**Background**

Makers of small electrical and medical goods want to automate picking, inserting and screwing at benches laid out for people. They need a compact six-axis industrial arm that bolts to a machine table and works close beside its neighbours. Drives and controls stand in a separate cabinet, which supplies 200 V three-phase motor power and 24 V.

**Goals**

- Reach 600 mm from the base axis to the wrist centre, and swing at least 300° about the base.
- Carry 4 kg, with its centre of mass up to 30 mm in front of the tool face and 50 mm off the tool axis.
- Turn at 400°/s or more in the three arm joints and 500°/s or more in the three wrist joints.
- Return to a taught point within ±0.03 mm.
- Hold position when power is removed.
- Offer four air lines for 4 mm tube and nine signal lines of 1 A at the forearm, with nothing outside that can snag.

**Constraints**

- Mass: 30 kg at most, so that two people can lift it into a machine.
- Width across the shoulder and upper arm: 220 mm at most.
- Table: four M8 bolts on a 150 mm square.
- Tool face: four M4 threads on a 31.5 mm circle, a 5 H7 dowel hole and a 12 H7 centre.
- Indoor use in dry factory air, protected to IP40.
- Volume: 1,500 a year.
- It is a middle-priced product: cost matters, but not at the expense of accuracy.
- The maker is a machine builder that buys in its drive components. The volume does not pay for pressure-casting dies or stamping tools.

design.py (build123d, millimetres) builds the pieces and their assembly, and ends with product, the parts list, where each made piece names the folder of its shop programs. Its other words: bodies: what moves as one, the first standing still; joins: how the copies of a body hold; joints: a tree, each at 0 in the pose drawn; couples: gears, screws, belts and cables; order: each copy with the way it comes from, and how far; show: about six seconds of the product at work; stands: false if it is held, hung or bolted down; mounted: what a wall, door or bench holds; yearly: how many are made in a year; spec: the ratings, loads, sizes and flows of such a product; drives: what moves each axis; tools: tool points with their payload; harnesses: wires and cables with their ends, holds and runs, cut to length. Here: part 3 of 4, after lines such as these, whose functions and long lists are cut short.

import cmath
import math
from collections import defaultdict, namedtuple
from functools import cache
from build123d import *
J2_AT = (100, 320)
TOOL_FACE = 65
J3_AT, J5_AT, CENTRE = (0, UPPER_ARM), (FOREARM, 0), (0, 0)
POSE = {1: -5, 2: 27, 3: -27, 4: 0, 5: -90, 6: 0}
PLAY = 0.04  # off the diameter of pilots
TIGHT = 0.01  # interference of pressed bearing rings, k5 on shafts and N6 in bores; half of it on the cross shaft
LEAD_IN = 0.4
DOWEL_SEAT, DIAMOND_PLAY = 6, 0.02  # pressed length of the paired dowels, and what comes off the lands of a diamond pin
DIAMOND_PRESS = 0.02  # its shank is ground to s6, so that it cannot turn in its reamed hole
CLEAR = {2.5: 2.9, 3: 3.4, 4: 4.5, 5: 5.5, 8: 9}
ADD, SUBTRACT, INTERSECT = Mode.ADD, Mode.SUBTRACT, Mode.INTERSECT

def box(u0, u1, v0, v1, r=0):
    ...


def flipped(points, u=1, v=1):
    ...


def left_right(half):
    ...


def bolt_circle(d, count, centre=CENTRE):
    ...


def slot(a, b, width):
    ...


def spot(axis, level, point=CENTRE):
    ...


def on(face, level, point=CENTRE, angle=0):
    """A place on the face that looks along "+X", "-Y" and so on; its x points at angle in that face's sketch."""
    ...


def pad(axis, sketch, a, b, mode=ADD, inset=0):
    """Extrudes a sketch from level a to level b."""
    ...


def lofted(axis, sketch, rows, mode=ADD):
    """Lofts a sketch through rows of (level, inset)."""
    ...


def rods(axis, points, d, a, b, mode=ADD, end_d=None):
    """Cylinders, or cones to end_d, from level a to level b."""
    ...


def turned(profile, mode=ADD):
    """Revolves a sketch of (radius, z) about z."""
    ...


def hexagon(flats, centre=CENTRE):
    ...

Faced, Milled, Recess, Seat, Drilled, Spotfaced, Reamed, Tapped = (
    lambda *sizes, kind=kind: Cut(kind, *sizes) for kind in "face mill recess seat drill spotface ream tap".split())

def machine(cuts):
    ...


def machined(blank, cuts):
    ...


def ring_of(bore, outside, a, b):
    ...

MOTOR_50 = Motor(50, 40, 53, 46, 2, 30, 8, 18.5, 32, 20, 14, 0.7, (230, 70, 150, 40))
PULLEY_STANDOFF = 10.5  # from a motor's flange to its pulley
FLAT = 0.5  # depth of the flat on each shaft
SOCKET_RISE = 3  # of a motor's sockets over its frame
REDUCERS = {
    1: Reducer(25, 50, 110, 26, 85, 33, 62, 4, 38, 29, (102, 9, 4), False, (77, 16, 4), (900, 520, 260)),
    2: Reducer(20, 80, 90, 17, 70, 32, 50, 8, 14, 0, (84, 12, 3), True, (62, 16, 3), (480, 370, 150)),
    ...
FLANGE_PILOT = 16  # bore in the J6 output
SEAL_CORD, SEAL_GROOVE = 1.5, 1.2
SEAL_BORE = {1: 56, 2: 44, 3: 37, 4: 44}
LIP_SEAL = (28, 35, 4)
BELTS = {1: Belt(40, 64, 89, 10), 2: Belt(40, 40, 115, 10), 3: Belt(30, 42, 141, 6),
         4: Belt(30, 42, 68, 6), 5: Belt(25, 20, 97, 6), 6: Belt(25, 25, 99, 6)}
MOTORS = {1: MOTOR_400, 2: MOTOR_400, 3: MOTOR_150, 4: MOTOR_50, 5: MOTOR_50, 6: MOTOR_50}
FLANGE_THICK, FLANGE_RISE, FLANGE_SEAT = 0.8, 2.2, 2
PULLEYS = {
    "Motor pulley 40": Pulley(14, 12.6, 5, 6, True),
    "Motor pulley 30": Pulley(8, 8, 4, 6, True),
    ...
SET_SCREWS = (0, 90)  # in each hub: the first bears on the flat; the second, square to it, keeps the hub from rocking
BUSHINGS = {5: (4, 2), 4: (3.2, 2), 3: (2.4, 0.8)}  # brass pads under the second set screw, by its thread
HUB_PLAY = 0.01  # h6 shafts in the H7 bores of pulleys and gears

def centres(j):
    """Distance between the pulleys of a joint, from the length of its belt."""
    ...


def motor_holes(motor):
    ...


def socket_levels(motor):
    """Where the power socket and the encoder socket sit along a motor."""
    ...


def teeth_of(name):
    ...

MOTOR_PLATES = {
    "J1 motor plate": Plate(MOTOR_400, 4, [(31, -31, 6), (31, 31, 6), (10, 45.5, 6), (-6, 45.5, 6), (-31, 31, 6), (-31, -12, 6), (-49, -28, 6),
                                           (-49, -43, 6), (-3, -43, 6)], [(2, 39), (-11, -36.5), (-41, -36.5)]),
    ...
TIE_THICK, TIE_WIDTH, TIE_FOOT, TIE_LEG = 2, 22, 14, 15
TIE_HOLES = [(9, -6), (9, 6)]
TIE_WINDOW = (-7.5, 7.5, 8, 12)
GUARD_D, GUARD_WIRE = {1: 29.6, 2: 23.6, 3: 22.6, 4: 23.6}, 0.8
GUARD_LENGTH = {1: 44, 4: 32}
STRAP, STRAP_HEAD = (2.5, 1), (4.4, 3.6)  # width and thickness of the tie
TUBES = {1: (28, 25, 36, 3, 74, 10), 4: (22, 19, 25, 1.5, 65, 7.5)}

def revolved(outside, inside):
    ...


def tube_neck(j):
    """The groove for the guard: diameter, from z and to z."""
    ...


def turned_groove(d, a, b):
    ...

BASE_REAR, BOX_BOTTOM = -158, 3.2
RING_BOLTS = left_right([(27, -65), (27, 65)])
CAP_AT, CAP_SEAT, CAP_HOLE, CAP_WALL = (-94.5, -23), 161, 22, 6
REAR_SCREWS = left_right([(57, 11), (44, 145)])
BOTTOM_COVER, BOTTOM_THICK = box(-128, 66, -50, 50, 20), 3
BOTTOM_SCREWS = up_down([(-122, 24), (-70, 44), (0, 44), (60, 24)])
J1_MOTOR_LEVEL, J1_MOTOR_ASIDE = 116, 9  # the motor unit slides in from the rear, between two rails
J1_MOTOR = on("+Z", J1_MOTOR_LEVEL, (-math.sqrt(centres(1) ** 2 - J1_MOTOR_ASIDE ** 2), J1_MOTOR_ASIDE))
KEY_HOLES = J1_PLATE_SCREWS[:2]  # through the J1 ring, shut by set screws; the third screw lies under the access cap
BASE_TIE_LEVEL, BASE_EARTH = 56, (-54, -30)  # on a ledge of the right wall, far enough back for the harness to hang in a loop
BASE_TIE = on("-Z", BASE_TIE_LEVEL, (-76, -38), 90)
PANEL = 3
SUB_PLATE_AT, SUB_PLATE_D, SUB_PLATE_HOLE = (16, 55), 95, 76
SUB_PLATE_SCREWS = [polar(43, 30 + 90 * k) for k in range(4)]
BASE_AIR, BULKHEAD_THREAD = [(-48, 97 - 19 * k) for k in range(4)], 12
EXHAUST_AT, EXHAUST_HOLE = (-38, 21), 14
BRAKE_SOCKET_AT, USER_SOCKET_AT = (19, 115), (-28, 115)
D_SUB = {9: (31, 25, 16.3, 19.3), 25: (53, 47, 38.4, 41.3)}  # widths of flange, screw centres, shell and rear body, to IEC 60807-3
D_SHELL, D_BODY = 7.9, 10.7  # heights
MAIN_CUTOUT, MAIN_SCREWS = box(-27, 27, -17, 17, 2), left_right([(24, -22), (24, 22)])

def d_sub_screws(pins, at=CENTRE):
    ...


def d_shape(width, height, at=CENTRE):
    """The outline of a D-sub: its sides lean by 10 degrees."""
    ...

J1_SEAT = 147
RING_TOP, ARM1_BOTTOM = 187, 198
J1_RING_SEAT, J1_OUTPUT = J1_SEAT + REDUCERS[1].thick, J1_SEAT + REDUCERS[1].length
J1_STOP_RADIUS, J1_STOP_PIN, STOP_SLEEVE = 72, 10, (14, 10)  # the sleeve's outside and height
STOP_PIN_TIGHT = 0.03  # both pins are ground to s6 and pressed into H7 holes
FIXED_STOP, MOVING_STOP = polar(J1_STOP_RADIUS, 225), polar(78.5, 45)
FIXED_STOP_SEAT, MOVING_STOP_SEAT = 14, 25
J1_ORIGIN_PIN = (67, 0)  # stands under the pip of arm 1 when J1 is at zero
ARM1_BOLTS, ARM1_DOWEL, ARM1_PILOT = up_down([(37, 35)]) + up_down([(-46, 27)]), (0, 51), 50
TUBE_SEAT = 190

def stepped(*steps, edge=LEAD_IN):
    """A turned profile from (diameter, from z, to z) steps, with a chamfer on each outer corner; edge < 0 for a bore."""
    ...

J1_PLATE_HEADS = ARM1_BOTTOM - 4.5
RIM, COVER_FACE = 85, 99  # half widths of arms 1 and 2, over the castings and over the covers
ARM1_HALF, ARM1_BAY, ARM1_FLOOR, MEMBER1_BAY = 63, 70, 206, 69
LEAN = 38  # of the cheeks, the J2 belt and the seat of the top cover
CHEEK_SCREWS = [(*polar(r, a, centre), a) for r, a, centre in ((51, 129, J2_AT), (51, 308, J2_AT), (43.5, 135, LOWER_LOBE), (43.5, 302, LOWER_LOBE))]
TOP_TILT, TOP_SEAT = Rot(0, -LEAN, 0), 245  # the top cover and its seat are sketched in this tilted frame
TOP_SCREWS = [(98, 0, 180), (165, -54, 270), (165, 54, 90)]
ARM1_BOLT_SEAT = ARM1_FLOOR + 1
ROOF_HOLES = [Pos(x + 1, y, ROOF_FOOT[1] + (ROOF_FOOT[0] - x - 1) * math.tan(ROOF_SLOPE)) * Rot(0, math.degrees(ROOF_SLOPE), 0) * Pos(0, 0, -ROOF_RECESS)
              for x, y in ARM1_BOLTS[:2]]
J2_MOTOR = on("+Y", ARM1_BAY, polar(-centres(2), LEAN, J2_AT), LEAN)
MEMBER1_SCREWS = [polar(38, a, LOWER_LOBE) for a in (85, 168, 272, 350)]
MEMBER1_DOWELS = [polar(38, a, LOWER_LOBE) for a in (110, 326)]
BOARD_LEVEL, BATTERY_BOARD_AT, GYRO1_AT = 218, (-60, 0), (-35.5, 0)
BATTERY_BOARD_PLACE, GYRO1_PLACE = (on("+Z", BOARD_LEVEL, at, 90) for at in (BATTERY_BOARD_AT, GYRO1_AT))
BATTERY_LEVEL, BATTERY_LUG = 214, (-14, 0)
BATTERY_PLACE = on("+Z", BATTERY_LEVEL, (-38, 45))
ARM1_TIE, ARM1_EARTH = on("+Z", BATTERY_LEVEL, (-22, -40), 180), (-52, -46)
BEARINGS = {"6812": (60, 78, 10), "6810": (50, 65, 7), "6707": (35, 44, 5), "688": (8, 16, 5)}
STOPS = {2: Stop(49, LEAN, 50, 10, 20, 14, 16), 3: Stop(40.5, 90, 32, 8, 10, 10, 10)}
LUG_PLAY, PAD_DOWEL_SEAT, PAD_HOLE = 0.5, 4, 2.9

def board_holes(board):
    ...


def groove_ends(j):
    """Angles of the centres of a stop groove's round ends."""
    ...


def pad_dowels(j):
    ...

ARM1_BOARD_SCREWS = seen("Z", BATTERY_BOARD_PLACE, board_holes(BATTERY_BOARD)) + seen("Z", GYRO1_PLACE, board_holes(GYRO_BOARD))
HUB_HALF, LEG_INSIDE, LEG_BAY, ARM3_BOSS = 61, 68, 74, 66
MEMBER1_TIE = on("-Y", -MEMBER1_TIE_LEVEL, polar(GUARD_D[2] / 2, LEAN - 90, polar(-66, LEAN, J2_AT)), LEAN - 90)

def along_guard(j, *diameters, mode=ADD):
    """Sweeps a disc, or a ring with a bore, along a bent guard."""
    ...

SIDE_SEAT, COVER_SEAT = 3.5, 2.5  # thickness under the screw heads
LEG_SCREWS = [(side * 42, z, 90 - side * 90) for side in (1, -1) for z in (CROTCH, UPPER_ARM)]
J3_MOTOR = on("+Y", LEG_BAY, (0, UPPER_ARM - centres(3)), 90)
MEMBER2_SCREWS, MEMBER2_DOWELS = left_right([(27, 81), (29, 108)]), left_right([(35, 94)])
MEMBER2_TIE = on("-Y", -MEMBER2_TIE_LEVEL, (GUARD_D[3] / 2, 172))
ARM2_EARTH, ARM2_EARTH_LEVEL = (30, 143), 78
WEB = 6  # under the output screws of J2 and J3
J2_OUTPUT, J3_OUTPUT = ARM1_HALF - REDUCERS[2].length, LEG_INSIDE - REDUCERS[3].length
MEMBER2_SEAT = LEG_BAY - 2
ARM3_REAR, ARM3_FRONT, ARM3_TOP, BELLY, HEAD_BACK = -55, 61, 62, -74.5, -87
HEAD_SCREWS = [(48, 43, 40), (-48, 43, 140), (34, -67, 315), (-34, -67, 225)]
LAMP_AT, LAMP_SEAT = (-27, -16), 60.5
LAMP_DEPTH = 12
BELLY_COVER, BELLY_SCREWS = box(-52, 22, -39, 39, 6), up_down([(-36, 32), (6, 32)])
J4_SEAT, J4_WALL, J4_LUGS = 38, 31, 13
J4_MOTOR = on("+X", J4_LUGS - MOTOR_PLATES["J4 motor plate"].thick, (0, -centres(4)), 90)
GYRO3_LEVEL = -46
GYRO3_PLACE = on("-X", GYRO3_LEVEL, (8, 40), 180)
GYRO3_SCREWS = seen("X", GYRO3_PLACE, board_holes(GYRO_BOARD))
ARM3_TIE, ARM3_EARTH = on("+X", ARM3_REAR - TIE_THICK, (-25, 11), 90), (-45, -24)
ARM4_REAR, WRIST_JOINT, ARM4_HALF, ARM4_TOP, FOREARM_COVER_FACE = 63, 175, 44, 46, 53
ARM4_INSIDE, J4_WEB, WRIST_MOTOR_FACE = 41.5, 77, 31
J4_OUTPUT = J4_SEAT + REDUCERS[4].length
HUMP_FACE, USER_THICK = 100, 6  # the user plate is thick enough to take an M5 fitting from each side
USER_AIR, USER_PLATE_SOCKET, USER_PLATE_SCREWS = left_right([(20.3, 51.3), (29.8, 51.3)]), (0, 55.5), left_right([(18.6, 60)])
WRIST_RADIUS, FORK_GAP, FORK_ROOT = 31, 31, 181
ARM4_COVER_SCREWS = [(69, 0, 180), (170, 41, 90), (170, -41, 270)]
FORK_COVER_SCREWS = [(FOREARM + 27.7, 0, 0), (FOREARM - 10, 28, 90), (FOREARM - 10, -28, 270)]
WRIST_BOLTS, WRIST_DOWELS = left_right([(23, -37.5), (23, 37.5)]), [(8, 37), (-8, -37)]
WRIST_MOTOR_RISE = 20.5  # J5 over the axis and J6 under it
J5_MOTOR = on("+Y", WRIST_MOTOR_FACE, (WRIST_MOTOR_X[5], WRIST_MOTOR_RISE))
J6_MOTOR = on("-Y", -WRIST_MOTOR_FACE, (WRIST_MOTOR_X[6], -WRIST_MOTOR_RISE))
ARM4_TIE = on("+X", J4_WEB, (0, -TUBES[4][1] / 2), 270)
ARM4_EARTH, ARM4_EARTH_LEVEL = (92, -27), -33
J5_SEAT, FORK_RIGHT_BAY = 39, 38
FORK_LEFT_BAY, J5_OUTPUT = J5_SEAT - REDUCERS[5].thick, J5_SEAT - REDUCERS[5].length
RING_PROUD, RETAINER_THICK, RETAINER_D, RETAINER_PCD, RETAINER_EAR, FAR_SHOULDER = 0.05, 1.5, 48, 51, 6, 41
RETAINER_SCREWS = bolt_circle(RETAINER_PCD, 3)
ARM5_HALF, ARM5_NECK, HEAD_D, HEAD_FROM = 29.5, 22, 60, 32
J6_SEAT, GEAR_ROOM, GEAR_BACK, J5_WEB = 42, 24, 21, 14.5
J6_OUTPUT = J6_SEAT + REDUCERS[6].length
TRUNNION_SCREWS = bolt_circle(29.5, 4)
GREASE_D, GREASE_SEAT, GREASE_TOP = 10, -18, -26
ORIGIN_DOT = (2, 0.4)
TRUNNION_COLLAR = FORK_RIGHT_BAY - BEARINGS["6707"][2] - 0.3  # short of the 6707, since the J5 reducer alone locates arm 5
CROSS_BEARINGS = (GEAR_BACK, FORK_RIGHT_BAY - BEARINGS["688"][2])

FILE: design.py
WRIST_PULLEY = WRIST_MOTOR_FACE + PULLEY_STANDOFF
GEAR_FRONT, CROSS_SHAFT_END = 7.5, WRIST_PULLEY + 8
TRUNNION = (stepped((GEAR_ROOM - PLAY, GEAR_BACK, ARM5_HALF), (37.5, ARM5_HALF, TRUNNION_COLLAR), (35 - HUB_PLAY, TRUNNION_COLLAR, FORK_RIGHT_BAY), edge=0.3),
            stepped((16 + HUB_PLAY, GEAR_BACK, GEAR_BACK + 5), (14, GEAR_BACK + 5, CROSS_BEARINGS[1]), (16 + HUB_PLAY, CROSS_BEARINGS[1], FORK_RIGHT_BAY), edge=-0.3))
TRUNNION_CUTS = [Drilled("screw holes", "+Z", FORK_RIGHT_BAY, ARM5_HALF - 0.5, TRUNNION_SCREWS, CLEAR[2.5])]
CROSS_SHAFT = (stepped((8 - HUB_PLAY, GEAR_FRONT + 0.5, GEAR_BACK - 0.5))[:-2] + [(4 - HUB_PLAY / 2, GEAR_BACK - 0.5), (4 + TIGHT / 4, GEAR_BACK)]
               + stepped((8 + TIGHT / 2, GEAR_BACK, FORK_RIGHT_BAY), (10.5, FORK_RIGHT_BAY, WRIST_PULLEY), (8 - HUB_PLAY, WRIST_PULLEY, CROSS_SHAFT_END), edge=0.3)[2:],
               [(0, GEAR_FRONT + 0.5), (0, CROSS_SHAFT_END)])
CROSS_SHAFT_CUTS = [Milled("flat for the " + name, "+X", 5, 4 - FLAT, box(-10, 10, a, b, 4.5))
                    for name, a, b in (("gear", 2, GEAR_BACK - 1), ("pulley", WRIST_PULLEY + 0.5, CROSS_SHAFT_END + 6))]


def make_trunnion():
    return machined(revolved(*TRUNNION), TRUNNION_CUTS)


def make_cross_shaft():
    return machined(revolved(*CROSS_SHAFT), CROSS_SHAFT_CUTS)


# Mitre gear, module 1, bought hardened with ground teeth: the apex is at the origin, the hub toward +z, and a gap lies on +x
# A shim behind each hub, picked from 0.1 to 0.3, sets the pair to 0.04 of backlash: 0.3 minutes of arc at the flange.
GEAR_TEETH, GEAR_HUB, GEAR_SCREW, GEAR_SHIM = 20, 13.5, GEAR_BACK - 4, 0.2
GEAR_BLANK = [(4, GEAR_FRONT), (6.2, GEAR_FRONT), (7.35, 6.35), (10.6, 9.2), (10.6, GEAR_HUB), (8, GEAR_HUB),
              (8, GEAR_BACK - 0.6), (5.2, GEAR_BACK - 0.6), (5.2, GEAR_BACK - GEAR_SHIM), (4, GEAR_BACK - GEAR_SHIM)]
GEAR_FLANK = [(0.47, -1.25), (0.795, 0), (1.47, 1.2)]  # half width of a gap and height over the pitch cone, at the heel


def gear_gap(share):
    """A tooth gap, square to the pitch cone, at this share of the way from the apex to the heel."""
    pitch = GEAR_TEETH / 2
    plane = Plane((pitch * share, 0, pitch * share), (0, -1, 0), (1, 0, 1))
    right, left = ([plane.from_local_coords((side * w * share, h * share)) for w, h in GEAR_FLANK] for side in (1, -1))
    return Face(Wire([Edge.make_three_point_arc(*right), Edge.make_line(right[2], left[2]),
                      Edge.make_three_point_arc(*left[::-1]), Edge.make_line(left[0], right[0])]))


def make_mitre_gear():
    with BuildPart() as gear:
        turned(GEAR_BLANK)
        gap = loft([gear_gap(0.55), gear_gap(1.22)], ruled=True, mode=Mode.PRIVATE)
        with PolarLocations(0, GEAR_TEETH):
            add(gap, mode=SUBTRACT)
        for angle in SET_SCREWS:
            rods("Y" if angle else "X", [(0, GEAR_SCREW)], 3, 0, 9, SUBTRACT)
    return gear.part


# Tool face: four M4 on a 31.5 circle, a 5 H7 dowel hole and a 12 H7 centre.
TOOL_PCD, TOOL_CENTRE, FLANGE_HEADS = 31.5, 12, TOOL_FACE - 2.8
TOOL_FLANGE = (stepped((FLANGE_PILOT - PLAY, J6_OUTPUT - 2.5, J6_OUTPUT), (36, J6_OUTPUT, J6_OUTPUT + 1), (HEAD_D, J6_OUTPUT + 1, TOOL_FACE)),
               [(0, J6_OUTPUT - 2.5), (0, TOOL_FACE - 4), (TOOL_CENTRE / 2, TOOL_FACE - 4), (TOOL_CENTRE / 2, TOOL_FACE - LEAD_IN), (TOOL_CENTRE / 2 + LEAD_IN, TOOL_FACE)])
TOOL_FLANGE_CUTS = [
    Drilled("reducer screws", "+Z", TOOL_FACE, J6_OUTPUT - 0.5, bolt_circle(*REDUCERS[6].driven[:2]), CLEAR[2.5]),
    Spotfaced("counterbores", "+Z", TOOL_FACE, FLANGE_HEADS, bolt_circle(*REDUCERS[6].driven[:2]), 5),
    Tapped("tool threads", "+Z", TOOL_FACE, J6_OUTPUT - 1.5, bolt_circle(TOOL_PCD, 4), 4),
    Drilled("centre hole", "+Z", TOOL_FACE - 4, J6_OUTPUT - 3, [CENTRE], 3),
    Reamed("dowel hole", "+Z", TOOL_FACE, J6_OUTPUT - 1, [(0, -TOOL_PCD / 2)], 5),
    Drilled("J6 origin dot", "+Y", HEAD_D / 2, HEAD_D / 2 - ORIGIN_DOT[1], [(0, TOOL_FACE - 2.5)], ORIGIN_DOT[0]),
]


def make_tool_flange():
    return machined(revolved(*TOOL_FLANGE), TOOL_FLANGE_CUTS)


GREASE_LENGTH, GREASE_GROOVE = GREASE_SEAT - GREASE_TOP, (8.4, 1.5, 2.9)
GREASE_PLUG = (stepped((GREASE_D - PLAY, 0, GREASE_LENGTH)), [(0, 0), (0, GREASE_LENGTH)])
GREASE_PLUG_CUTS = [Tapped("pulling thread", "+Z", GREASE_LENGTH, GREASE_LENGTH - 5, [CENTRE], 4)]


def make_grease_plug():
    with BuildPart() as plug:
        add(revolved(*GREASE_PLUG))
        turned_groove(*GREASE_GROOVE)
        machine(GREASE_PLUG_CUTS)
    return plug.part


# ---------------------------------------------------------------- Standard parts and small bought units

CAP_HEADS = {2.5: (4.5, 2), 3: (5.5, 2.5), 4: (7, 3), 5: (8.5, 4), 8: (13, 6)}  # ISO 4762: head, key
WASHER, WASHER_M8 = 0.8, 1.6
FLOATING = ("6812", "6810")  # their outer rings slide in their seats, between a wave washer and the balls
BATTERY = (17, 38)
BULKHEAD_OUT, BULKHEAD_IN, BULKHEAD_HEXAGON = 18, 14, 14  # lengths before and behind its shoulder
STUD, GASKET, HOSE_BARB = 3, 0.5, 9  # M5 fittings: each seals on its own face of the user plate with the gasket on its stud
JACK_STUD, SOLDER_CUPS = PANEL + 1, 8
MAIN_SOCKET_DEPTH, HOOD_DEPTH = 14, 44
# Crimp inserts side by side in the frame of the main socket: ways, place, width, amps a contact
INSERTS = {"power": (30, -15.1, 20, 10), "brakes": (12, 0, 10, 10), "signal": (42, 15.1, 20, 4)}
INSERT_SIDE = left_right([(15.5, -MAIN_SOCKET_DEPTH), (15.5, 0.5), (16.2, 0.5), (16.2, 2.5), (15.5, 2.5), (15.5, 14)])  # with the latch
BOARD_THICK = 1.6


def make_screw(name):
    kind, size = name.rsplit(" M", 1)
    d, length = (float(n) for n in size.split("x"))
    r = d / 2
    tip = [(0, -length), (r - 0.12 * d, -length), (r, 0.12 * d - length)]
    head, key = {
        "Cap screw": ([(r, 0), (CAP_HEADS[d][0] / 2, 0), (CAP_HEADS[d][0] / 2, 0.9 * d), (CAP_HEADS[d][0] / 2 - 0.1 * d, d)], CAP_HEADS[d][1]),
        "Button screw": ([(r, 0), (0.95 * d, 0), (0.95 * d, 0.1 * d), (0.8 * d, 0.32 * d), (0.42 * d, 0.55 * d)], d / 2 + 0.5),
        "Countersunk screw": ([(r, -0.62 * d), (1.12 * d, 0)], d / 2 + 0.5),
        "Set screw": ([(r, 0)], d / 2),
    }[kind.removeprefix("Plated ").capitalize()]
    top = head[-1][1]
    with BuildPart() as screw:
        turned(tip + head + [(0, top)])
        pad("Z", hexagon(key), top - 0.4 * d, top, SUBTRACT)
    return screw.part


def make_dowel(d, length):
    return revolved(stepped((d, 0, length), edge=d / 10), [(0, 0), (0, length)])


def make_diamond_pin(d, length):
    """Its shank is round. Its head bears on two lands along y, each a quarter of the diameter wide, and gives 0.04 either way along x."""
    head, land = d - DIAMOND_PLAY, d / 4
    apex = (math.sqrt(head ** 2 - land ** 2) + land * math.sqrt(3)) / 2
    waist = apex / math.sqrt(3)
    with BuildPart() as pin:
        add(make_dowel(head, length))
        pad("Z", [(waist, 0), (0, apex), (-waist, 0), (0, -apex)], DOWEL_SEAT - LEAD_IN, length, INTERSECT)
        add(make_dowel(d + DIAMOND_PRESS, DOWEL_SEAT))
    return pin.part


def make_stop_pin(d, length):
    return make_dowel(d + STOP_PIN_TIGHT, length)


def make_bearing_ring(number, outer):
    bore, outside, width = BEARINGS[number]
    ball, face = (outside - bore) / 8, (outside if outer else bore) / 2
    race = bore / 2 + (outside - bore) / 6 + 0.03 * outer
    row = [(race, width / 2 - ball), (race + ball, width / 2), (race, width / 2 + ball)]  # the row of balls
    return revolved([(race, 0), *row * (number != "688"), (race, width)], [(face, 0), (face, width)])


def make_wave_washer(number):
    """Drawn at its working height; it is 2.5 high when free."""
    outside = BEARINGS[number][1]
    with BuildPart() as washer:
        turned([(outside / 2 - 0.3, -0.1), (outside / 2 - 0.3, 0.3), (outside / 2 - 2.5, 1.1), (outside / 2 - 2.5, 0.7)])
    return washer.part


def make_o_ring(bore, cord):
    with BuildPart() as ring:
        Torus((bore + cord) / 2, cord / 2)
    return ring.part

def make_lip_seal():
    """The lip looks toward the grease, on +z."""
    shaft, seat, width = LIP_SEAL[0] / 2, LIP_SEAL[1] / 2 + 0.04, LIP_SEAL[2]
    with BuildPart() as seal:
        turned([(shaft + 0.5, 0), (seat, 0), (seat, width - LEAD_IN), (seat - LEAD_IN, width), (seat - 1, width), (seat - 1, 1),
                (shaft + 1.3, 1), (shaft + 0.6, width - 0.4), (shaft - 0.1, width - 0.8)])
    return seal.part


def make_stop_sleeve():
    return ring_of(J1_STOP_PIN - 0.3, STOP_SLEEVE[0], 0, STOP_SLEEVE[1])


def make_lamp():
    with BuildPart() as lamp:
        turned([(0, -LAMP_DEPTH), (6, -LAMP_DEPTH), (6, 0), (8.5, 0), (8.5, 6.5, 1), (0, 6.5)])
        pad("Z", box(-3.1, 3.1, -2.4, 2.4), -LAMP_DEPTH, 4.5 - LAMP_DEPTH, SUBTRACT)  # JST PH 2
    return lamp.part


def make_lamp_lens():
    with BuildPart() as lens:
        turned([(0, 6.5), (7, 6.5), (7, 15, 6), (0, 15)])
    return lens.part


def release_ring(r, end, toward):
    """The end of a push-in fitting's body, its neck and its release ring, from the outside in to the 4 mm tube."""
    return [(u, end - toward * back) for u, back in ((r, 3), (3, 3), (3, 1.5), (r - 0.2, 1.5), (r - 0.2, 0), (2.05, 0), (2.05, 10), (1.25, 10))]


def make_bulkhead_union():
    r = BULKHEAD_THREAD / 2
    with BuildPart() as union:
        turned(release_ring(r - 0.2, BULKHEAD_OUT, 1) + release_ring(r, -BULKHEAD_IN, -1)[::-1] + [(r, 0), (r - 0.2, 0)])
        pad("Z", hexagon(BULKHEAD_HEXAGON), 0, 7)
        rods("Z", [CENTRE], 2.5, 0, 7, SUBTRACT)
    return union.part


def make_bulkhead_nut():
    with BuildPart() as nut:
        pad("Z", hexagon(BULKHEAD_HEXAGON), 0, 4)
        rods("Z", [CENTRE], BULKHEAD_THREAD, 0, 4, SUBTRACT)
    return nut.part


M5_STUD = [(1.25, GASKET - STUD), (2.5, GASKET - STUD), (2.5, 0), (3.9, 0), (3.9, GASKET), (3.4, GASKET)]  # with its gasket


def make_air_fitting():
    with BuildPart() as fitting:
        turned(M5_STUD + [(3.4, 1), (3.8, 1)] + release_ring(3.8, 14, 1))
        pad("Z", hexagon(8), GASKET, 4)
        rods("Z", [CENTRE], 2.5, 0, 4, SUBTRACT)
    return fitting.part


def make_hose_barb():
    with BuildPart() as barb:
        turned(M5_STUD + [(3.4, 3.5), (1.6, 3.5), (1.6, 6.5), (1.9, 6.5), (1.45, HOSE_BARB), (1.25, HOSE_BARB)])
        pad("Z", hexagon(7), GASKET, 3.5)
        rods("Z", [CENTRE], 2.5, 0, 4, SUBTRACT)
    return barb.part


def d_shell(pins):
    return d_shape(D_SUB[pins][2], D_SHELL)


def make_d_sub(pins):
    half = D_SUB[pins][0] / 2
    with BuildPart() as socket:
        pad("Z", box(-half, half, -6.2, 6.2, 1.5), 0, 1)
        pad("Z", d_shell(pins), 0, 7)
        pad("Z", d_shape(D_SUB[pins][3], D_BODY), -4, 0)
        pad("Z", d_shell(pins), -SOLDER_CUPS, -4, inset=1.5)  # the two rows of cups
        pad("Z", d_shell(pins), 5, 7, SUBTRACT, 0.6)
        rods("Z", d_sub_screws(pins), 3.2, 0, 1, SUBTRACT)
    return socket.part


def make_jack_screw():
    with BuildPart() as screw:
        pad("Z", hexagon(4.75), 0, 5)
        rods("Z", [CENTRE], 3, -JACK_STUD, 0)
        rods("Z", [CENTRE], 2.8, 1, 5, SUBTRACT)  # 4-40 UNC
    return screw.part


def make_shorting_plug():
    with BuildPart() as plug:
        pad("Y", left_right([(26.5, 6.1), (26.5, 14, 2), (21, 16, 2), (21, 30, 2), (14, 34, 2), (14, 44, 2)]), -7.5, 7.5)
        pad("Z", d_shell(25), 1, 8, inset=-0.7)
        pad("Z", d_shell(25), 1, 7, SUBTRACT, TIGHT)
        rods("Z", d_sub_screws(25), 4.5, 14, 27)
        hood_screws = left_right([(14, 28)])
        rods("Y", hood_screws, 6, 7.5, 5.5, SUBTRACT)
        rods("Y", hood_screws, 5, 5.5, 7.2, end_d=4)
    return plug.part


def make_main_socket():
    with BuildPart() as socket:
        pad("Z", box(-29, 29, -26, 26, 3), 0, 3)
        pad("Z", MAIN_CUTOUT, -MAIN_SOCKET_DEPTH, 14, inset=0.2)
        rods("Z", MAIN_SCREWS, CLEAR[3], 0, 3, SUBTRACT)
        half = INSERTS["signal"][1] + INSERTS["signal"][2] / 2 + 0.1
        pad("X", INSERT_SIDE, -half, half, SUBTRACT)
    return socket.part


def make_insert(name):
    half = INSERTS[name][2] / 2
    with BuildPart() as insert:
        pad("X", INSERT_SIDE, -half, half)
    return insert.part


def make_main_plug():
    glands = left_right([(16.5, 0)])
    with BuildPart() as plug:
        lofted("Z", box(-33, 33, -33, 33, 5), [(0, 0), (HOOD_DEPTH - 4, 0.5), (HOOD_DEPTH, 2)])
        for at in glands:
            pad("Z", hexagon(27, at), HOOD_DEPTH + 4, HOOD_DEPTH + 16)
        rods("Z", glands, 25, HOOD_DEPTH, HOOD_DEPTH + 20, end_d=23)
        rods("Z", glands, 15, HOOD_DEPTH + 10, HOOD_DEPTH + 20, SUBTRACT)
        pad("Z", box(-30, 30, -27, 27, 3), 0, 6, SUBTRACT)
        pad("Z", MAIN_CUTOUT, 6, 14, SUBTRACT, 0.2 + TIGHT)
    return plug.part


def make_grommet(hole, outside, height):
    """A blind grommet for a 3 mm wall."""
    r = hole / 2
    with BuildPart() as plug:
        turned([(0, height), (outside / 2, height, height / 2), (outside / 2, 0), (r, 0), (r, -PANEL), (r + 0.7, -PANEL), (r - 0.7, -PANEL - 3), (0, -PANEL - 3)])
    return plug.part


def make_straight_guard(j):
    """It lies in the frame of its cable tube."""
    d, bead, shoulder = tube_neck(j)
    neck, r, end = d / 2 + GUARD_WIRE, GUARD_D[j] / 2, shoulder - GUARD_LENGTH[j]
    return revolved([(r, end), (r, bead + GUARD_WIRE), (neck, bead + GUARD_WIRE), (neck, shoulder)],
                    [(r - GUARD_WIRE, end), (r - GUARD_WIRE, bead), (d / 2, bead), (d / 2, shoulder)])


def make_bent_guard(j):
    """It lies in the frame of its link."""
    with BuildPart() as guard:
        along_guard(j, GUARD_D[j], GUARD_D[j] - 2 * GUARD_WIRE)
    return guard.part


def make_guard_tie(j):
    d, _, shoulder = tube_neck(j)
    r, top, half = d / 2 + GUARD_WIRE, shoulder - GUARD_WIRE, STRAP_HEAD[0] / 2
    with BuildPart() as strap:
        turned(box(r, r + STRAP[1], top - STRAP[0], top))
        pad("Y", box(-half, half, top - STRAP[0] - 0.6, top + 0.6, 0.5), r + 0.2, r + STRAP_HEAD[1])
    return strap.part


def make_battery():
    with BuildPart() as battery:
        turned([(0, 0), (BATTERY[0] / 2, 0), (BATTERY[0] / 2, BATTERY[1], 1.5), (0, BATTERY[1])])
        pad("Z", slot(CENTRE, BATTERY_LUG, 8), 0, 1.5)
        rods("Z", [BATTERY_LUG], CLEAR[3], 0, 1.5, SUBTRACT)
    return battery.part


def board_outline(board):
    return box(-board[0] / 2, board[0] / 2, -board[1] / 2, board[1] / 2, 2)


def make_board(board):
    with BuildPart() as laminate:
        pad("Z", board_outline(board), 0, BOARD_THICK)
        rods("Z", board_holes(board), 3.2, 0, BOARD_THICK, SUBTRACT)
    return laminate.part


# ---------------------------------------------------------------- Places of the copies, in the order of assembly

LINKS = ["base"] + [f"arm {j}" for j in range(1, 7)]
AXES = {1: ((0, 0, 0), (0, 0, 1)), 2: (spot("Y", 0, J2_AT), (0, -1, 0)), 3: (spot("Y", 0, J3_AT), (0, -1, 0)),
        4: ((0, 0, 0), (1, 0, 0)), 5: (spot("Y", 0, J5_AT), (0, -1, 0)), 6: ((0, 0, 0), (1, 0, 0))}
FRAME = [Location()]
for j, (origin, axis) in AXES.items():
    FRAME.append(FRAME[-1] * Location(tuple(origin)) * Location((0, 0, 0), axis, POSE[j]))

# Each reducer's ring in the link before the joint, its output face in the link after it, and each motor's flange.
REDUCER_AT = {j: FRAME[j - 1] * place for j, place in enumerate([
    on("+Z", J1_SEAT), on("-Y", ARM1_HALF, J2_AT), on("-Y", LEG_INSIDE, J3_AT), on("+X", J4_SEAT, CENTRE, 270),
    on("-Y", J5_SEAT, J5_AT), on("+X", J6_SEAT)], 1)}
OUTPUT_AT = {j: FRAME[j] * on(face, level) for j, (face, level) in enumerate([
    ("+Z", J1_OUTPUT), ("-Y", J2_OUTPUT), ("-Y", J3_OUTPUT), ("+X", J4_OUTPUT), ("-Y", J5_OUTPUT), ("+X", J6_OUTPUT)], 1)}
MOTOR_LINK = {1: 0, 2: 1, 3: 2, 4: 3, 5: 4, 6: 4}
MOTOR_AT = {j: FRAME[MOTOR_LINK[j]] * place for j, place in enumerate([J1_MOTOR, J2_MOTOR, J3_MOTOR, J4_MOTOR, J5_MOTOR, J6_MOTOR], 1)}
SOCKETS_AT = {j: MOTOR_AT[j] * Rot(0, 0, angle) for j, angle in enumerate([180, 180 + LEAN, 225, 45, 180, 180], 1)}
PLATE_OF = {j: f"J{j} motor plate" if j < 5 else "Wrist motor plate" for j in AXES}
CROSS_AT = FRAME[5] * on("-Y", 0)
OVER = Rot(180, 0, 0)
INPUT_SEAT = {j: (shoulder, shoulder + length) for j, shoulder, length in (  # shoulder and end of each input shaft, from the ring
    (1, J1_SEAT - J1_MOTOR_LEVEL - PULLEY_STANDOFF - PULLEYS["J1 pulley 64"].width, 13),
    (2, ARM1_BAY + PULLEY_STANDOFF - ARM1_HALF, 13), (3, LEG_BAY + PULLEY_STANDOFF - LEG_INSIDE, 8),
    (4, J4_SEAT - J4_MOTOR.position.X - MOTOR_50.reach, 8), (5, WRIST_PULLEY - J5_SEAT, 8), (6, J6_SEAT - GEAR_BACK, 13))}

PLACES, BODIES, JOINS = defaultdict(list), defaultdict(list), []


def point(place, *at):
    return [round(v, 4) for v in (place * Pos(*at)).position]


def way(place, *along):
    return [round(v, 6) for v in (place * Pos(*along)).position - place.position]


def copies(name, body, *places):
    names = [f"{name}-{len(PLACES[name]) + k + 1}" for k in range(len(places))]
    PLACES[name] += places
    BODIES[body] += names
    return names


def put(names, place, *moves):
    """A step: the copies come along the z of place, or by moves in its frame that are listed from their seat outward."""
    if len(moves) == 1:
        return {"put": names, "from": way(place, 0, 0, math.copysign(1, moves[0])), "travel": abs(moves[0])}
    return {"put": names, "path": [way(place, *move) for move in moves]} if moves else {"put": names}


def fit(name, body, place, *moves, joins=()):
    names = copies(name, body, place)
    JOINS.extend([names[0], *join] for join in joins)
    return put(names, place, *moves)


def fasten(name, body, place, points, travel=150, joins=()):
    """Screws, washers or dowels at points of a place whose z looks toward the driver."""
    names = copies(name, body, *[place * Pos(*p[:2]) for p in points])
    JOINS.extend([one, *join] for one in names for join in joins)
    return put(names, place, travel)


def screws(name, link, face, level, points, travel=150, joins=()):
    """The same at points of a link's own sketch."""
    names = copies(name, LINKS[link], *[FRAME[link] * on(face, level, p) for p in points])
    JOINS.extend([one, *join] for one in names for join in joins)
    return put(names, FRAME[link] * on(face, level), travel)


def group(name, steps, place, *moves):
    return [{"group": name, "steps": steps}, put(["@" + name], place, *moves)]


def last(name):
    return f"{name}-{len(PLACES[name])}"


WHEELS = defaultdict(list)


def pulley(j, name, body, place, travel=40):
    size = PULLEYS[name]
    steps = [fit(name, body, place, travel)]
    WHEELS[j].append(last(name))
    if size.flanged:
        # The edge of each seat is rolled into its flange; the bead isn't drawn
        rims = [fit(f"Pulley flange {teeth_of(name)}", body, place * Pos(0, 0, z), side, joins=[(last(name), "crimp")])
                for z, side in ((0, -10), (size.width - FLANGE_THICK, 10))]
        steps = group(body + " pulley", [put([last(name)], place), *rims], place, travel)
    for angle in SET_SCREWS:
        radial = place * Pos(0, 0, size.width / 2) * Rot(0, 0, angle) * Rot(0, 90, 0)
        tip = size.bore / 2 - FLAT
        if angle:
            steps.append(fit(f"Brass bushing M{size.screw}", body, radial * Pos(0, 0, (size.bore - HUB_PLAY) / 2), 30))
            tip = (size.bore - HUB_PLAY) / 2 + BUSHINGS[size.screw][1]
        steps.append(fit(f"Set screw M{size.screw}x{size.screw_length}", body, radial * Pos(0, 0, tip + size.screw_length), 30))
    return steps


def driven_pulley(j, travel):
    """It goes on with its set screws started, in the plane of the motor's pulley."""
    name = f"J{j} pulley {BELTS[j].driven}"
    place = REDUCER_AT[j] * Pos(0, 0, -INPUT_SEAT[j][0]) * OVER
    return group(f"J{j} driven pulley", pulley(j, name, f"J{j} input", place), place, travel)


MOTOR_PARTS = {}


def motor_unit(j, *moves):
    """Motor, plate and pulley are built aside and put in together. On J1 to J4 the slack belt hangs between the pulley's flanges and goes in with them.
    The screws in the slots are only started here, and are tightened when the belt is tensioned"""
    motor, plate, place, body = MOTORS[j], MOTOR_PLATES[PLATE_OF[j]], MOTOR_AT[j], LINKS[MOTOR_LINK[j]]
    size = f"{motor.watts} W"
    MOTOR_PARTS[j] = (copies(f"Stator {size}", body, place) + copies(f"Rotor {size}", f"J{j} motor", place)
                      + copies(f"Brake {size}", body, SOCKETS_AT[j]) + copies(f"Encoder {size}", body, SOCKETS_AT[j]))
    wheel = "Wrist pulley 25" if j > 4 else f"Motor pulley {BELTS[j].driver}"
    steps = [put(MOTOR_PARTS[j], place), fit(PLATE_OF[j], body, place, 40),
             fasten(f"Cap screw M4x{10 if j < 3 else 8}", body, place * Pos(0, 0, plate.thick), motor_holes(motor), 40),
             *pulley(j, wheel, f"J{j} motor", place * Pos(0, 0, PULLEY_STANDOFF))]
    if j == 1:
        steps.append(fit("Heat sheet", body, place * on("+Y", motor.frame / 2, (-4, -27)), 20, joins=[(MOTOR_PARTS[j][0], "glue")]))
    if j < 5:
        steps.append(belt(j))
    clamped = place * (OVER if j == 4 else Pos(0, 0, plate.thick))
    return [*group(f"J{j} motor unit", steps, place, *moves), fasten("Washer M4", body, clamped, plate.slots),
            fasten(f"Cap screw M4x{10 if j == 3 else 14}", body, clamped * Pos(0, 0, WASHER), plate.slots)]


def belt(j):
    """The slack belt is looped round the flanged motor pulley first. With the motor pushed in, it then slides over the plain driven pulley from its end."""
    aside = {1: -J1_MOTOR_ASIDE, 5: WRIST_MOTOR_RISE, 6: WRIST_MOTOR_RISE}.get(j, 0)
    place = MOTOR_AT[j] * Rot(0, 0, math.degrees(math.asin(aside / centres(j))))
    margin = (PULLEYS[WHEELS[j][0].rpartition("-")[0]].width - BELTS[j].width) / 2
    return {"put": copies(f"J{j} belt", LINKS[MOTOR_LINK[j]], place * Pos(0, 0, PULLEY_STANDOFF + margin)), "in_place": "wound"}


def reducer(j, *moves):
    """The unit with the O-ring in its output face, and at J4 with a lip seal at each end of its shaft."""
    parts = (copies(f"J{j} reducer ring", LINKS[j - 1], REDUCER_AT[j]) + copies(f"J{j} wave generator", f"J{j} input", WAVE_AT[j])
             + copies(f"J{j} reducer output", LINKS[j], OUTPUT_AT[j] * Pos(0, 0, -REDUCERS[j].length)))
    if j not in SEAL_BORE:
        return [put(parts, REDUCER_AT[j], *moves)]
    seals = [fit(f"O-ring {SEAL_BORE[j]}", LINKS[j], OUTPUT_AT[j] * Pos(0, 0, -SEAL_GROOVE / 2), 10)]
    if j == 4:
        seals += [fit("Lip seal", LINKS[j - 1], REDUCER_AT[j] * Pos(0, 0, -REDUCERS[j].nose_length), -20, joins=[(parts[0], "press")]),
                  fit("Lip seal", LINKS[j], OUTPUT_AT[j] * OVER, -20, joins=[(parts[2], "press")])]
    return group(f"J{j} reducer", [put(parts, REDUCER_AT[j]), *seals], REDUCER_AT[j], *moves)


def output_screws(j, length, grip):
    pcd, count, thread = REDUCERS[j].driven
    return fasten(f"Cap screw M{thread}x{length}", LINKS[j], OUTPUT_AT[j] * Pos(0, 0, grip), bolt_circle(pcd, count))


def ring_screws(j, length, heads):
    pcd, count, thread = REDUCERS[j].fixed
    return fasten(f"Cap screw M{thread}x{length}", LINKS[j - 1], REDUCER_AT[j] * heads, bolt_circle(pcd, count))


def bearing(number, place, inner, outer, travel):
    """inner and outer: the body of that ring and the copy that it is pressed on or into, unless it slides."""
    names = []
    for ring, (body, seat) in (("inner", inner), ("outer", outer)):
        names += copies(f"Bearing {number} {ring}", body, place)
        if seat:
            JOINS.append([names[-1], seat, "press"])
    return put(names, place, travel)


TIES = {}


def cable_plate(tag, link, place, *moves, from_behind=False):
    place = FRAME[link] * place
    heads = OVER if from_behind else Pos(0, 0, TIE_THICK)
    steps = [fit("Cable plate", LINKS[link], place, *moves), fasten("Button screw M4x8", LINKS[link], place * heads, TIE_HOLES)]
    TIES[tag] = (last("Cable plate"), place)
    return steps


def cable_tube(j, place, holder, travel):
    """The tube snaps into the link that the joint turns; the guard is twisted on over the bead at its far end, and tied."""
    return [fit(f"J{j} cable tube", LINKS[j], place, travel, joins=[(holder, "snap")]),
            fit(f"J{j} cable guard", LINKS[j], place, -90, joins=[(f"J{j} cable tube-1", "snap")]),
            {**fit(f"J{j} guard tie", LINKS[j], place, joins=[(f"J{j} cable guard-1", "tie")]), "in_place": "tied"}]


def cable_guard(j, tag):
    """Its first coils are tied to the leg of a cable plate; its far end is free, so that the joint doesn't wind it up."""
    names = copies(f"J{j} cable guard", LINKS[j - 1], FRAME[j - 1])
    JOINS.append([names[0], TIES[tag][0], "tie"])
    return put(names, FRAME[j - 1] * RIGHT, 60)


def j1_stop(link, holder, face, level, point, seat):
    place, pin = FRAME[link] * on(face, level, point), f"Stop pin {J1_STOP_PIN}x{seat + STOP_SLEEVE[1]}"
    return [fit(pin, LINKS[link], place * Pos(0, 0, -seat), 40, joins=[(holder, "press")]),
            fit("Stop sleeve", LINKS[link], place, 30, joins=[(last(pin), "press")])]


def stop_pads(j, half):
    """The second pad is turned over."""
    stop, steps = STOPS[j], []
    floor, dowel = stop.depth - half, f"Dowel 3x{stop.dowel}"
    for end, centre, face, level in zip(groove_ends(j), pad_dowels(j), ("-Y", "+Y"), (floor, -half)):
        steps += [screws(dowel, j, "-Y", floor + PAD_DOWEL_SEAT, [centre], 40, [(f"Arm {j}-1", "press")]),
                  fit(f"J{j} stop pad", LINKS[j], FRAME[j] * on(face, level, centre, end), -int(face[0] + "30"), joins=[(last(dowel), "press")])]
    return steps


def dowel_pair(size, link, face, level, points, travel, holder):
    """A round dowel locates; a diamond pin, pressed in with its lands square to the line between the two, clocks."""
    first, second = points
    floor, joins = level - int(face[0] + "1") * DOWEL_SEAT, [(holder, "press")]
    line = math.degrees(math.atan2(second[1] - first[1], second[0] - first[0]))
    return [screws(f"Dowel {size}", link, face, floor, [first], travel, joins),
            fit(f"Diamond pin {size}", LINKS[link], FRAME[link] * on(face, floor, second, line), travel, joins=joins)]


def side_member(j, number, half, face, dowels, bolts, heads, length):
    """Closes the fork of J2 or J3: wave washer, dowels, and the member with its far bearing."""
    link, name = j - 1, f"Arm {j - 1} side member"
    seat = FRAME[j] * on("-Y", BEARINGS[number][2] - half)
    return [
        fit(f"Wave washer {number}", LINKS[j], seat * Pos(0, 0, -1), 40),
        *dowel_pair("5x12", link, "-Y", -face, dowels, 40, f"Arm {link}-1"),
        *group(name.lower(), [fit(name, LINKS[link], FRAME[link]), bearing(number, seat, (LINKS[link], name + "-1"), (LINKS[j], None), -40)], seat, 60),
        screws(f"Cap screw M5x{length}", link, "-Y", -heads, bolts),
    ]


def d_sub(name, pins, link, place):
    return [fit(name, LINKS[link], place, 120), fasten("Jack screw", LINKS[link], place * Pos(0, 0, 1), d_sub_screws(pins))]


def mitre_gear(body, place):
    tips = zip(SET_SCREWS, (4 - FLAT, 4 - HUB_PLAY / 2))
    return [fit("Gear shim", body, place * Pos(0, 0, GEAR_BACK - GEAR_SHIM), -30), fit("Mitre gear", body, place, -30),
            *[fit("Set screw M3x4", body, place * Pos(0, 0, GEAR_SCREW) * Rot(0, 0, angle) * Rot(0, 90, 0) * Pos(0, 0, tip + 4), 30) for angle, tip in tips]]


def cross_bearing(level):
    return bearing("688", CROSS_AT * Pos(0, 0, level), ("J6 cross shaft", "Cross shaft-1"), ("arm 5", None), -40)


WAVE_AT = {**REDUCER_AT, 6: REDUCER_AT[6] * Rot(0, 0, 180 / GEAR_TEETH)}
REAR_PLATE_AT, USER_PLATE_AT = on("+X", BASE_REAR - PANEL), FRAME[4] * on("+X", HUMP_FACE)
MAIN_SOCKET_AT = on("-X", BASE_REAR - 2 * PANEL, SUB_PLATE_AT, 180)
BRAKE_SOCKET_PLACE, BASE_USER_PLACE = (on("-X", BASE_REAR - PANEL, at, 180) for at in (BRAKE_SOCKET_AT, USER_SOCKET_AT))
ARM_USER_PLACE = USER_PLATE_AT * Pos(*USER_PLATE_SOCKET, USER_THICK)
LAMP_PLACE = FRAME[3] * on("+Z", LAMP_SEAT, LAMP_AT)
RETAINER_AT = FRAME[4] * on("-Y", -FORK_RIGHT_BAY, J5_AT)
GREASE_AT = FRAME[5] * on("-X", GREASE_SEAT)
LEFT, RIGHT = on("+Y", 0), on("-Y", 0)
# The bare seat of the earth ring on each link: casting, face, level, place, and the angle at which the wire leaves.
EARTH_SEATS = [("Base-1", "-Z", BASE_TIE_LEVEL, BASE_EARTH, 270), ("Arm 1-1", "+Z", BATTERY_LEVEL, ARM1_EARTH, 127),
               ("Arm 2 side member-1", "-Y", -ARM2_EARTH_LEVEL, ARM2_EARTH, 110), ("Arm 3-1", "-X", ARM3_REAR, ARM3_EARTH, 340),
               ("Arm 4-1", "-Y", ARM4_EARTH_LEVEL, ARM4_EARTH, 80)]


def cover(name, link, face, place=Location()):
    return put(copies(name, LINKS[link], FRAME[link] * place), FRAME[link] * face, 80)


# Set screws, and screws in what turns, go in with threadlocker
# Dowels are m6 in H7 holes, with retaining compound on the side that is named "press"
ORDER = [
    fit("Base", "base", FRAME[0]),
    *motor_unit(1, (0, -0.8, 1), (-210, 0, 0)),
    *cable_plate("base", 0, BASE_TIE, 100),
    *group("J1 gear unit", [
        fit("J1 ring", "base", FRAME[0]),
        *reducer(1, -60),
        ring_screws(1, 35, OVER),
        fit("J1 output plate", "arm 1", FRAME[1], 40),
        output_screws(1, 25, J1_PLATE_HEADS - J1_OUTPUT),
        *driven_pulley(1, 40),
        *cable_tube(1, FRAME[1] * Pos(0, 0, TUBE_SEAT), "J1 output plate-1", 100),
        screws("Dowel 5x12", 1, "+Z", ARM1_BOTTOM - 7, [ARM1_DOWEL], 30, [("J1 output plate-1", "press")]),
        screws("Dowel 3x16", 0, "+Z", RING_TOP - 6, [J1_ORIGIN_PIN], 30, [("J1 ring-1", "press")]),
        *j1_stop(0, "J1 ring-1", "+Z", RING_TOP, FIXED_STOP, FIXED_STOP_SEAT)], FRAME[0], 130),
    screws("Cap screw M8x25", 0, "+Z", RING_TOP - 9, RING_BOLTS),
    screws("Set screw M5x6", 0, "+Z", RING_TOP - 0.5, KEY_HOLES),

    *group("shoulder", [fit("Arm 1", "arm 1", FRAME[1]), *j1_stop(1, "Arm 1-1", "-Z", ARM1_BOTTOM, MOVING_STOP, MOVING_STOP_SEAT)], FRAME[1], 60),
    screws("Washer M8", 1, "+Z", ARM1_BOLT_SEAT, ARM1_BOLTS),
    screws("Cap screw M8x20", 1, "+Z", ARM1_BOLT_SEAT + WASHER_M8, ARM1_BOLTS),
    *[fit("Roof plug", "arm 1", FRAME[1] * hole, 30, joins=[("Arm 1-1", "snap")]) for hole in ROOF_HOLES],
    *cable_plate("arm 1", 1, ARM1_TIE, (0, 0, 10), (10, -10, 0), (0, 0, 120)),
    fit("Battery unit", "arm 1", FRAME[1] * BATTERY_PLACE, (0, 0, 6), (-3, -8, 0), (0, 0, 120)),
    fasten("Button screw M3x6", "arm 1", FRAME[1] * BATTERY_PLACE * Pos(0, 0, 1.5), [BATTERY_LUG]),
    fit("Battery board", "arm 1", FRAME[1] * BATTERY_BOARD_PLACE, (0, 0, 6), (0, -16, 0), (0, 0, 120)),
    fit("Gyro board", "arm 1", FRAME[1] * GYRO1_PLACE, (0, 0, 14), (0, 8, 0), (0, 0, 120)),
    screws("Button screw M3x6", 1, "+Z", BOARD_LEVEL + BOARD_THICK, ARM1_BOARD_SCREWS),

    *group("upper arm", [fit("Arm 2", "arm 2", FRAME[2]), *reducer(2, -70), output_screws(2, 14, WEB), *stop_pads(2, HUB_HALF)], FRAME[1] * RIGHT, 200),
    ring_screws(2, 16, Pos(0, 0, ARM1_HALF - ARM1_BAY) * OVER),
    *side_member(2, "6812", HUB_HALF, ARM1_HALF, MEMBER1_DOWELS, MEMBER1_SCREWS, MEMBER1_BAY, 14),
    *cable_plate("bay 1", 1, MEMBER1_TIE, 40), cable_guard(2, "bay 1"),
    *driven_pulley(2, 40), *motor_unit(2, 140),

    *group("elbow", [
        fit("Arm 3", "arm 3", FRAME[3]),
        *reducer(3, -70), output_screws(3, 14, WEB), *stop_pads(3, ARM3_BOSS),
        *group("J4 gear unit", [*reducer(4), *driven_pulley(4, 30)], REDUCER_AT[4], 70),
        ring_screws(4, 20, Pos(0, 0, REDUCERS[4].thick)),
        *motor_unit(4, -110),
        cover("Arm 3 belly cover", 3, on("-Z", 0)),
        screws("Button screw M3x6", 3, "-Z", BELLY - COVER_SEAT, BELLY_SCREWS)], FRAME[2] * RIGHT, 60),
    ring_screws(3, 16, Pos(0, 0, LEG_INSIDE - LEG_BAY) * OVER),
    *side_member(3, "6810", ARM3_BOSS, HUB_HALF, MEMBER2_DOWELS, MEMBER2_SCREWS, MEMBER2_SEAT, 20),
    *cable_plate("bay 2", 2, MEMBER2_TIE, 40), cable_guard(3, "bay 2"),
    *driven_pulley(3, 40), *motor_unit(3, 130),
    *cable_plate("arm 3", 3, ARM3_TIE, -50, from_behind=True),
    fit("Lamp", "arm 3", LAMP_PLACE, 40),
    fit("Lamp lens", "arm 3", LAMP_PLACE, 20, joins=[("Lamp-1", "glue")]),  # the lamp is sold with its dome on
    fit("Gyro board", "arm 3", FRAME[3] * GYRO3_PLACE, 50),
    screws("Button screw M3x6", 3, "-X", GYRO3_LEVEL - BOARD_THICK, GYRO3_SCREWS),

    put(copies("Arm 4", "arm 4", FRAME[4]), OUTPUT_AT[4], 40),
    output_screws(4, 16, J4_WEB - J4_OUTPUT),
    *cable_tube(4, FRAME[4] * on("+X", J4_WEB - TUBES[4][3]), "Arm 4-1", 180),
    *cable_plate("arm 4", 4, ARM4_TIE, 130),
    *motor_unit(5, 110), *motor_unit(6, 110),

    *group("wrist unit", [
        fit("Wrist fork", "arm 4", FRAME[4]),
        put(copies("Arm 5", "arm 5", FRAME[5]), OUTPUT_AT[4], 90),
        *reducer(5, -50), ring_screws(5, 8, OVER), output_screws(5, 8, J5_OUTPUT - J5_WEB),
        *group("J6 gear unit", [*reducer(6), *mitre_gear("J6 input", WAVE_AT[6] * Pos(0, 0, -J6_SEAT))], REDUCER_AT[6], 80),
        ring_screws(6, 10, Pos(0, 0, REDUCERS[6].thick)),
        fit("Tool flange", "arm 6", FRAME[6] * on("+X", 0), 30),
        output_screws(6, 8, FLANGE_HEADS - J6_OUTPUT),
        *group("cross shaft unit", [
            fit("Cross shaft", "J6 cross shaft", CROSS_AT),
            cross_bearing(CROSS_BEARINGS[1]), fit("Trunnion", "arm 5", CROSS_AT, -40), cross_bearing(CROSS_BEARINGS[0]),
            *mitre_gear("J6 cross shaft", CROSS_AT)], CROSS_AT, 70),
        fasten("Cap screw M2.5x16", "arm 5", CROSS_AT * Pos(0, 0, FORK_RIGHT_BAY), TRUNNION_SCREWS),
        bearing("6707", CROSS_AT * Pos(0, 0, CROSS_BEARINGS[1]), ("arm 5", None), ("arm 4", "Wrist fork-1"), 40),
        fit("Bearing retainer", "arm 4", RETAINER_AT, 40),
        fasten("Cap screw M2.5x8", "arm 4", RETAINER_AT * Pos(0, 0, RETAINER_THICK), RETAINER_SCREWS),
        *group("J6 driven pulley", pulley(6, "J6 pulley 25", "J6 cross shaft", CROSS_AT * Pos(0, 0, WRIST_PULLEY)), CROSS_AT, 30),
        *driven_pulley(5, 30),
        *group("grease plug", [
            fit("Grease plug", "arm 5", GREASE_AT),
            {**fit("O-ring 8", "arm 5", GREASE_AT * Pos(0, 0, sum(GREASE_GROOVE[1:]) / 2), joins=[("Grease plug-1", "press"), ("Arm 5-1", "press")]),
             "in_place": "opened"}], GREASE_AT, 30),
        *dowel_pair("3x10", 4, "-X", WRIST_JOINT, WRIST_DOWELS, 30, "Wrist fork-1")], OUTPUT_AT[4], 60),

    screws("Cap screw M4x12", 4, "+X", FORK_ROOT - 1, WRIST_BOLTS, 25),
    belt(5), belt(6),
    # The harness is threaded here, and these screws clamp its earth rings.
    *[screws("Button screw M4x6", link, face, level + int(face[0] + "1") * WASHER, [where]) for link, (_, face, level, where, _) in enumerate(EARTH_SEATS)],

    *group("user plate", [
        fit("User plate", "arm 4", USER_PLATE_AT),
        screws("Hose barb", 4, "-X", HUMP_FACE, USER_AIR, 30),
        screws("Forearm air fitting", 4, "+X", HUMP_FACE + USER_THICK, USER_AIR, 30),
        *d_sub("User socket", 9, 4, ARM_USER_PLACE)], USER_PLATE_AT, 100),
    screws("Button screw M3x12", 4, "+X", HUMP_FACE + USER_THICK, USER_PLATE_SCREWS),
    *group("connector plate", [
        fit("Connector plate", "base", REAR_PLATE_AT),
        fit("Sub-plate", "base", MAIN_SOCKET_AT * Rot(0, 180, 0), -30),
        fasten("Plated cap screw M3x6", "base", MAIN_SOCKET_AT, flipped(SUB_PLATE_SCREWS, u=-1)),
        put(copies("Main socket", "base", MAIN_SOCKET_AT) + [copy for name, (_, u, _, _) in INSERTS.items()
                                                             for copy in copies(f"Insert for {name}", "base", MAIN_SOCKET_AT * Pos(u, 0))], MAIN_SOCKET_AT, 40),
        fasten("Button screw M3x6", "base", MAIN_SOCKET_AT * Pos(0, 0, 3), MAIN_SCREWS),
        *d_sub("Brake release socket", 25, 0, BRAKE_SOCKET_PLACE), *d_sub("User socket", 9, 0, BASE_USER_PLACE),
        screws("Base air fitting", 0, "-X", BASE_REAR - PANEL, BASE_AIR),
        screws("Bulkhead nut", 0, "+X", BASE_REAR, BASE_AIR),
        screws("Exhaust plug", 0, "-X", BASE_REAR - PANEL, [EXHAUST_AT], 30, [("Connector plate-1", "snap")])], REAR_PLATE_AT, -60),
    screws("Plated cap screw M4x10", 0, "-X", BASE_REAR - PANEL, REAR_SCREWS),

    fit("Bottom cover", "base", Pos(0, 0, BOX_BOTTOM - BOTTOM_THICK), -30),
    screws("Countersunk screw M3x8", 0, "-Z", BOX_BOTTOM - BOTTOM_THICK + 0.04, BOTTOM_SCREWS),
    cover("Arm 1 top cover", 1, TOP_TILT, TOP_TILT),
    fasten("Plated cap screw M4x8", "arm 1", FRAME[1] * TOP_TILT * Pos(0, 0, TOP_SEAT + COVER_SEAT), TOP_SCREWS, 30),
    cover("Arm 1 left cover", 1, LEFT), cover("Arm 1 right cover", 1, RIGHT),
    cover("Arm 2 cover", 2, LEFT), cover("Arm 2 cover", 2, RIGHT, Rot(0, 0, 180)),
    *[fit("Arm 4 cover", "arm 4", FRAME[4] * side, (0, 12, 0), (40, 0, 0), (0, 60, 0)) for side in (Location(), OVER)],
    *[step for face, side in (("+Y", 1), ("-Y", -1)) for step in (
        screws("Button screw M4x10", 1, face, side * (RIM + SIDE_SEAT), CHEEK_SCREWS),
        screws("Button screw M4x10", 2, face, side * (RIM + SIDE_SEAT), LEG_SCREWS),
        screws("Button screw M3x8", 4, face, side * (ARM4_HALF + COVER_SEAT), ARM4_COVER_SCREWS + FORK_COVER_SCREWS))],
    cover("Arm 3 head cover", 3, on("-X", 0)),
    screws("Plated cap screw M4x8", 3, "-X", ARM3_REAR - COVER_SEAT, HEAD_SCREWS),
    fit("Access cap", "base", on("+Z", CAP_SEAT, CAP_AT), 20, joins=[("Base-1", "snap")]),
    # Both plugs are pushed on by hand and locked, by two 4-40 screws and by the hood's latch
    fit("Shorting plug", "base", BRAKE_SOCKET_PLACE, 40, joins=[("Brake release socket-1", "press")]),
    fit("Main plug", "base", MAIN_SOCKET_AT, 40, joins=[("Main socket-1", "press")]),
]


# ---------------------------------------------------------------- Wiring
# The controller stands in a cabinet of its own, and all supplies come from it through the main socket:
#   200 V, three phases from each of six servo drives: 2.8 A (J1, J2), 1.4 A (J3), 0.7 A (J4 to J6), three times that at peak: "power"
#   24 V, 0.3 A from each of six brake outputs: "brakes", then through the shorting plug, which bridges pins 1 to 12 of "release" to 14 to 25
#   5 V, 0.1 A and an RS-485 pair for each encoder and each gyro board; 24 V, 15 mA for the lamp: "signal"
#   3.6 V from the battery unit, through diode, fuse and 1 k on the battery board to each encoder's turn counter
# The controller fuses its supplies. Its two-channel stop and guard circuit takes the power off drives and brake outputs, and the brakes' springs close.
# Protective earth goes to every motor, and by a wire of its own to a bare seat on the base and on each of arms 1 to 4.
# Encoders, gyros and user lines have screened cables. Each drain wire has its own contact; those of the user cables go to the shells of their sockets.
BUNDLE = 17
INWARD, OUTWARD, ACROSS = (0, 0, -1), (0, 0, 1), (0, 1, 0)


def at(link, *position):
    return point(FRAME[link], *position)


def wire_end(copy, by, place, position, out, row=(1, 0, 0), **more):
    return {"on": copy, "by": by, "at": point(place, *position), "out": way(place, *out), "row": way(place, *row), **more}


def breakout(link, position, along, **more):
    return {"at": at(link, *position), "along": way(FRAME[link], *along), **more}


def tie(tag, along, height=sum(TIE_WINDOW[2:]) / 2, aside=0):
    """The bundle lies against the leg of a cable plate, and the tie passes through its window."""
    copy, place = TIES[tag]
    return {"tie": copy, "at": point(place, -BUNDLE / 2, aside, height), "along": way(place, *along)}


def pair_half(name, side):
    """One half of a plug pair: the cable unit's (side 1), or that of the lead which it mates with (side -1)."""
    lead, plug, link, position, out, row = PAIRS[name]
    return {"by": plug, "at": at(link, *position), "out": way(FRAME[link], *(side * v for v in out)), "row": way(FRAME[link], *row),
            "body": LINKS[link], "mates": f"{lead}.plug" if side > 0 else f"Cable unit.{name}"}


def insert_end(name):
    ways, u, _, amps = INSERTS[name]
    return wire_end("Main socket-1", f"heavy-duty {ways}", MAIN_SOCKET_AT, (u, 0, -MAIN_SOCKET_DEPTH), INWARD, ACROSS,
                    drawn=f"Insert for {name}-1", amps=amps, mm2=1)


def cups(copy, place):
    return wire_end(copy, "solder", place, (0, 0, -SOLDER_CUPS), INWARD, pitch=1.4)


def motor_end(j, k, by):
    """The power (k = 0) or encoder (k = 1) connection of a motor."""
    motor = MOTORS[j]
    return wire_end(MOTOR_PARTS[j][2 + k], by, SOCKETS_AT[j], (motor.frame / 2 + SOCKET_RISE, 0, socket_levels(motor)[k]), (1, 0, 0), ACROSS,
                    keyed="by its joint's number")


# Plug pairs, where a hand reaches them: the lead, the plug, link, place, the way that the cable unit leaves, and the row.
PAIRS = {
    "release": ("Brake release lead", "Micro-Fit 2x6", 0, (-112, -22, 92), (0, -1, 0), (1, 0, 0)),
    "user in": ("Base user lead", "DF11 2x6", 0, (-112, -42, 112), (0, 0, -1), (1, 0, 0)),
    "motor 3": ("J3 motor lead", "Micro-Fit 2x3", 2, (-19, -85, 124), OUTWARD, ACROSS),
    "encoder 3": ("J3 encoder lead", "DF11 2x4", 2, (-29, -88, 124), OUTWARD, ACROSS),
    "user out": ("Forearm user lead", "DF11 2x6", 4, (107, 32, -4), (0, -1, 0), OUTWARD),
}
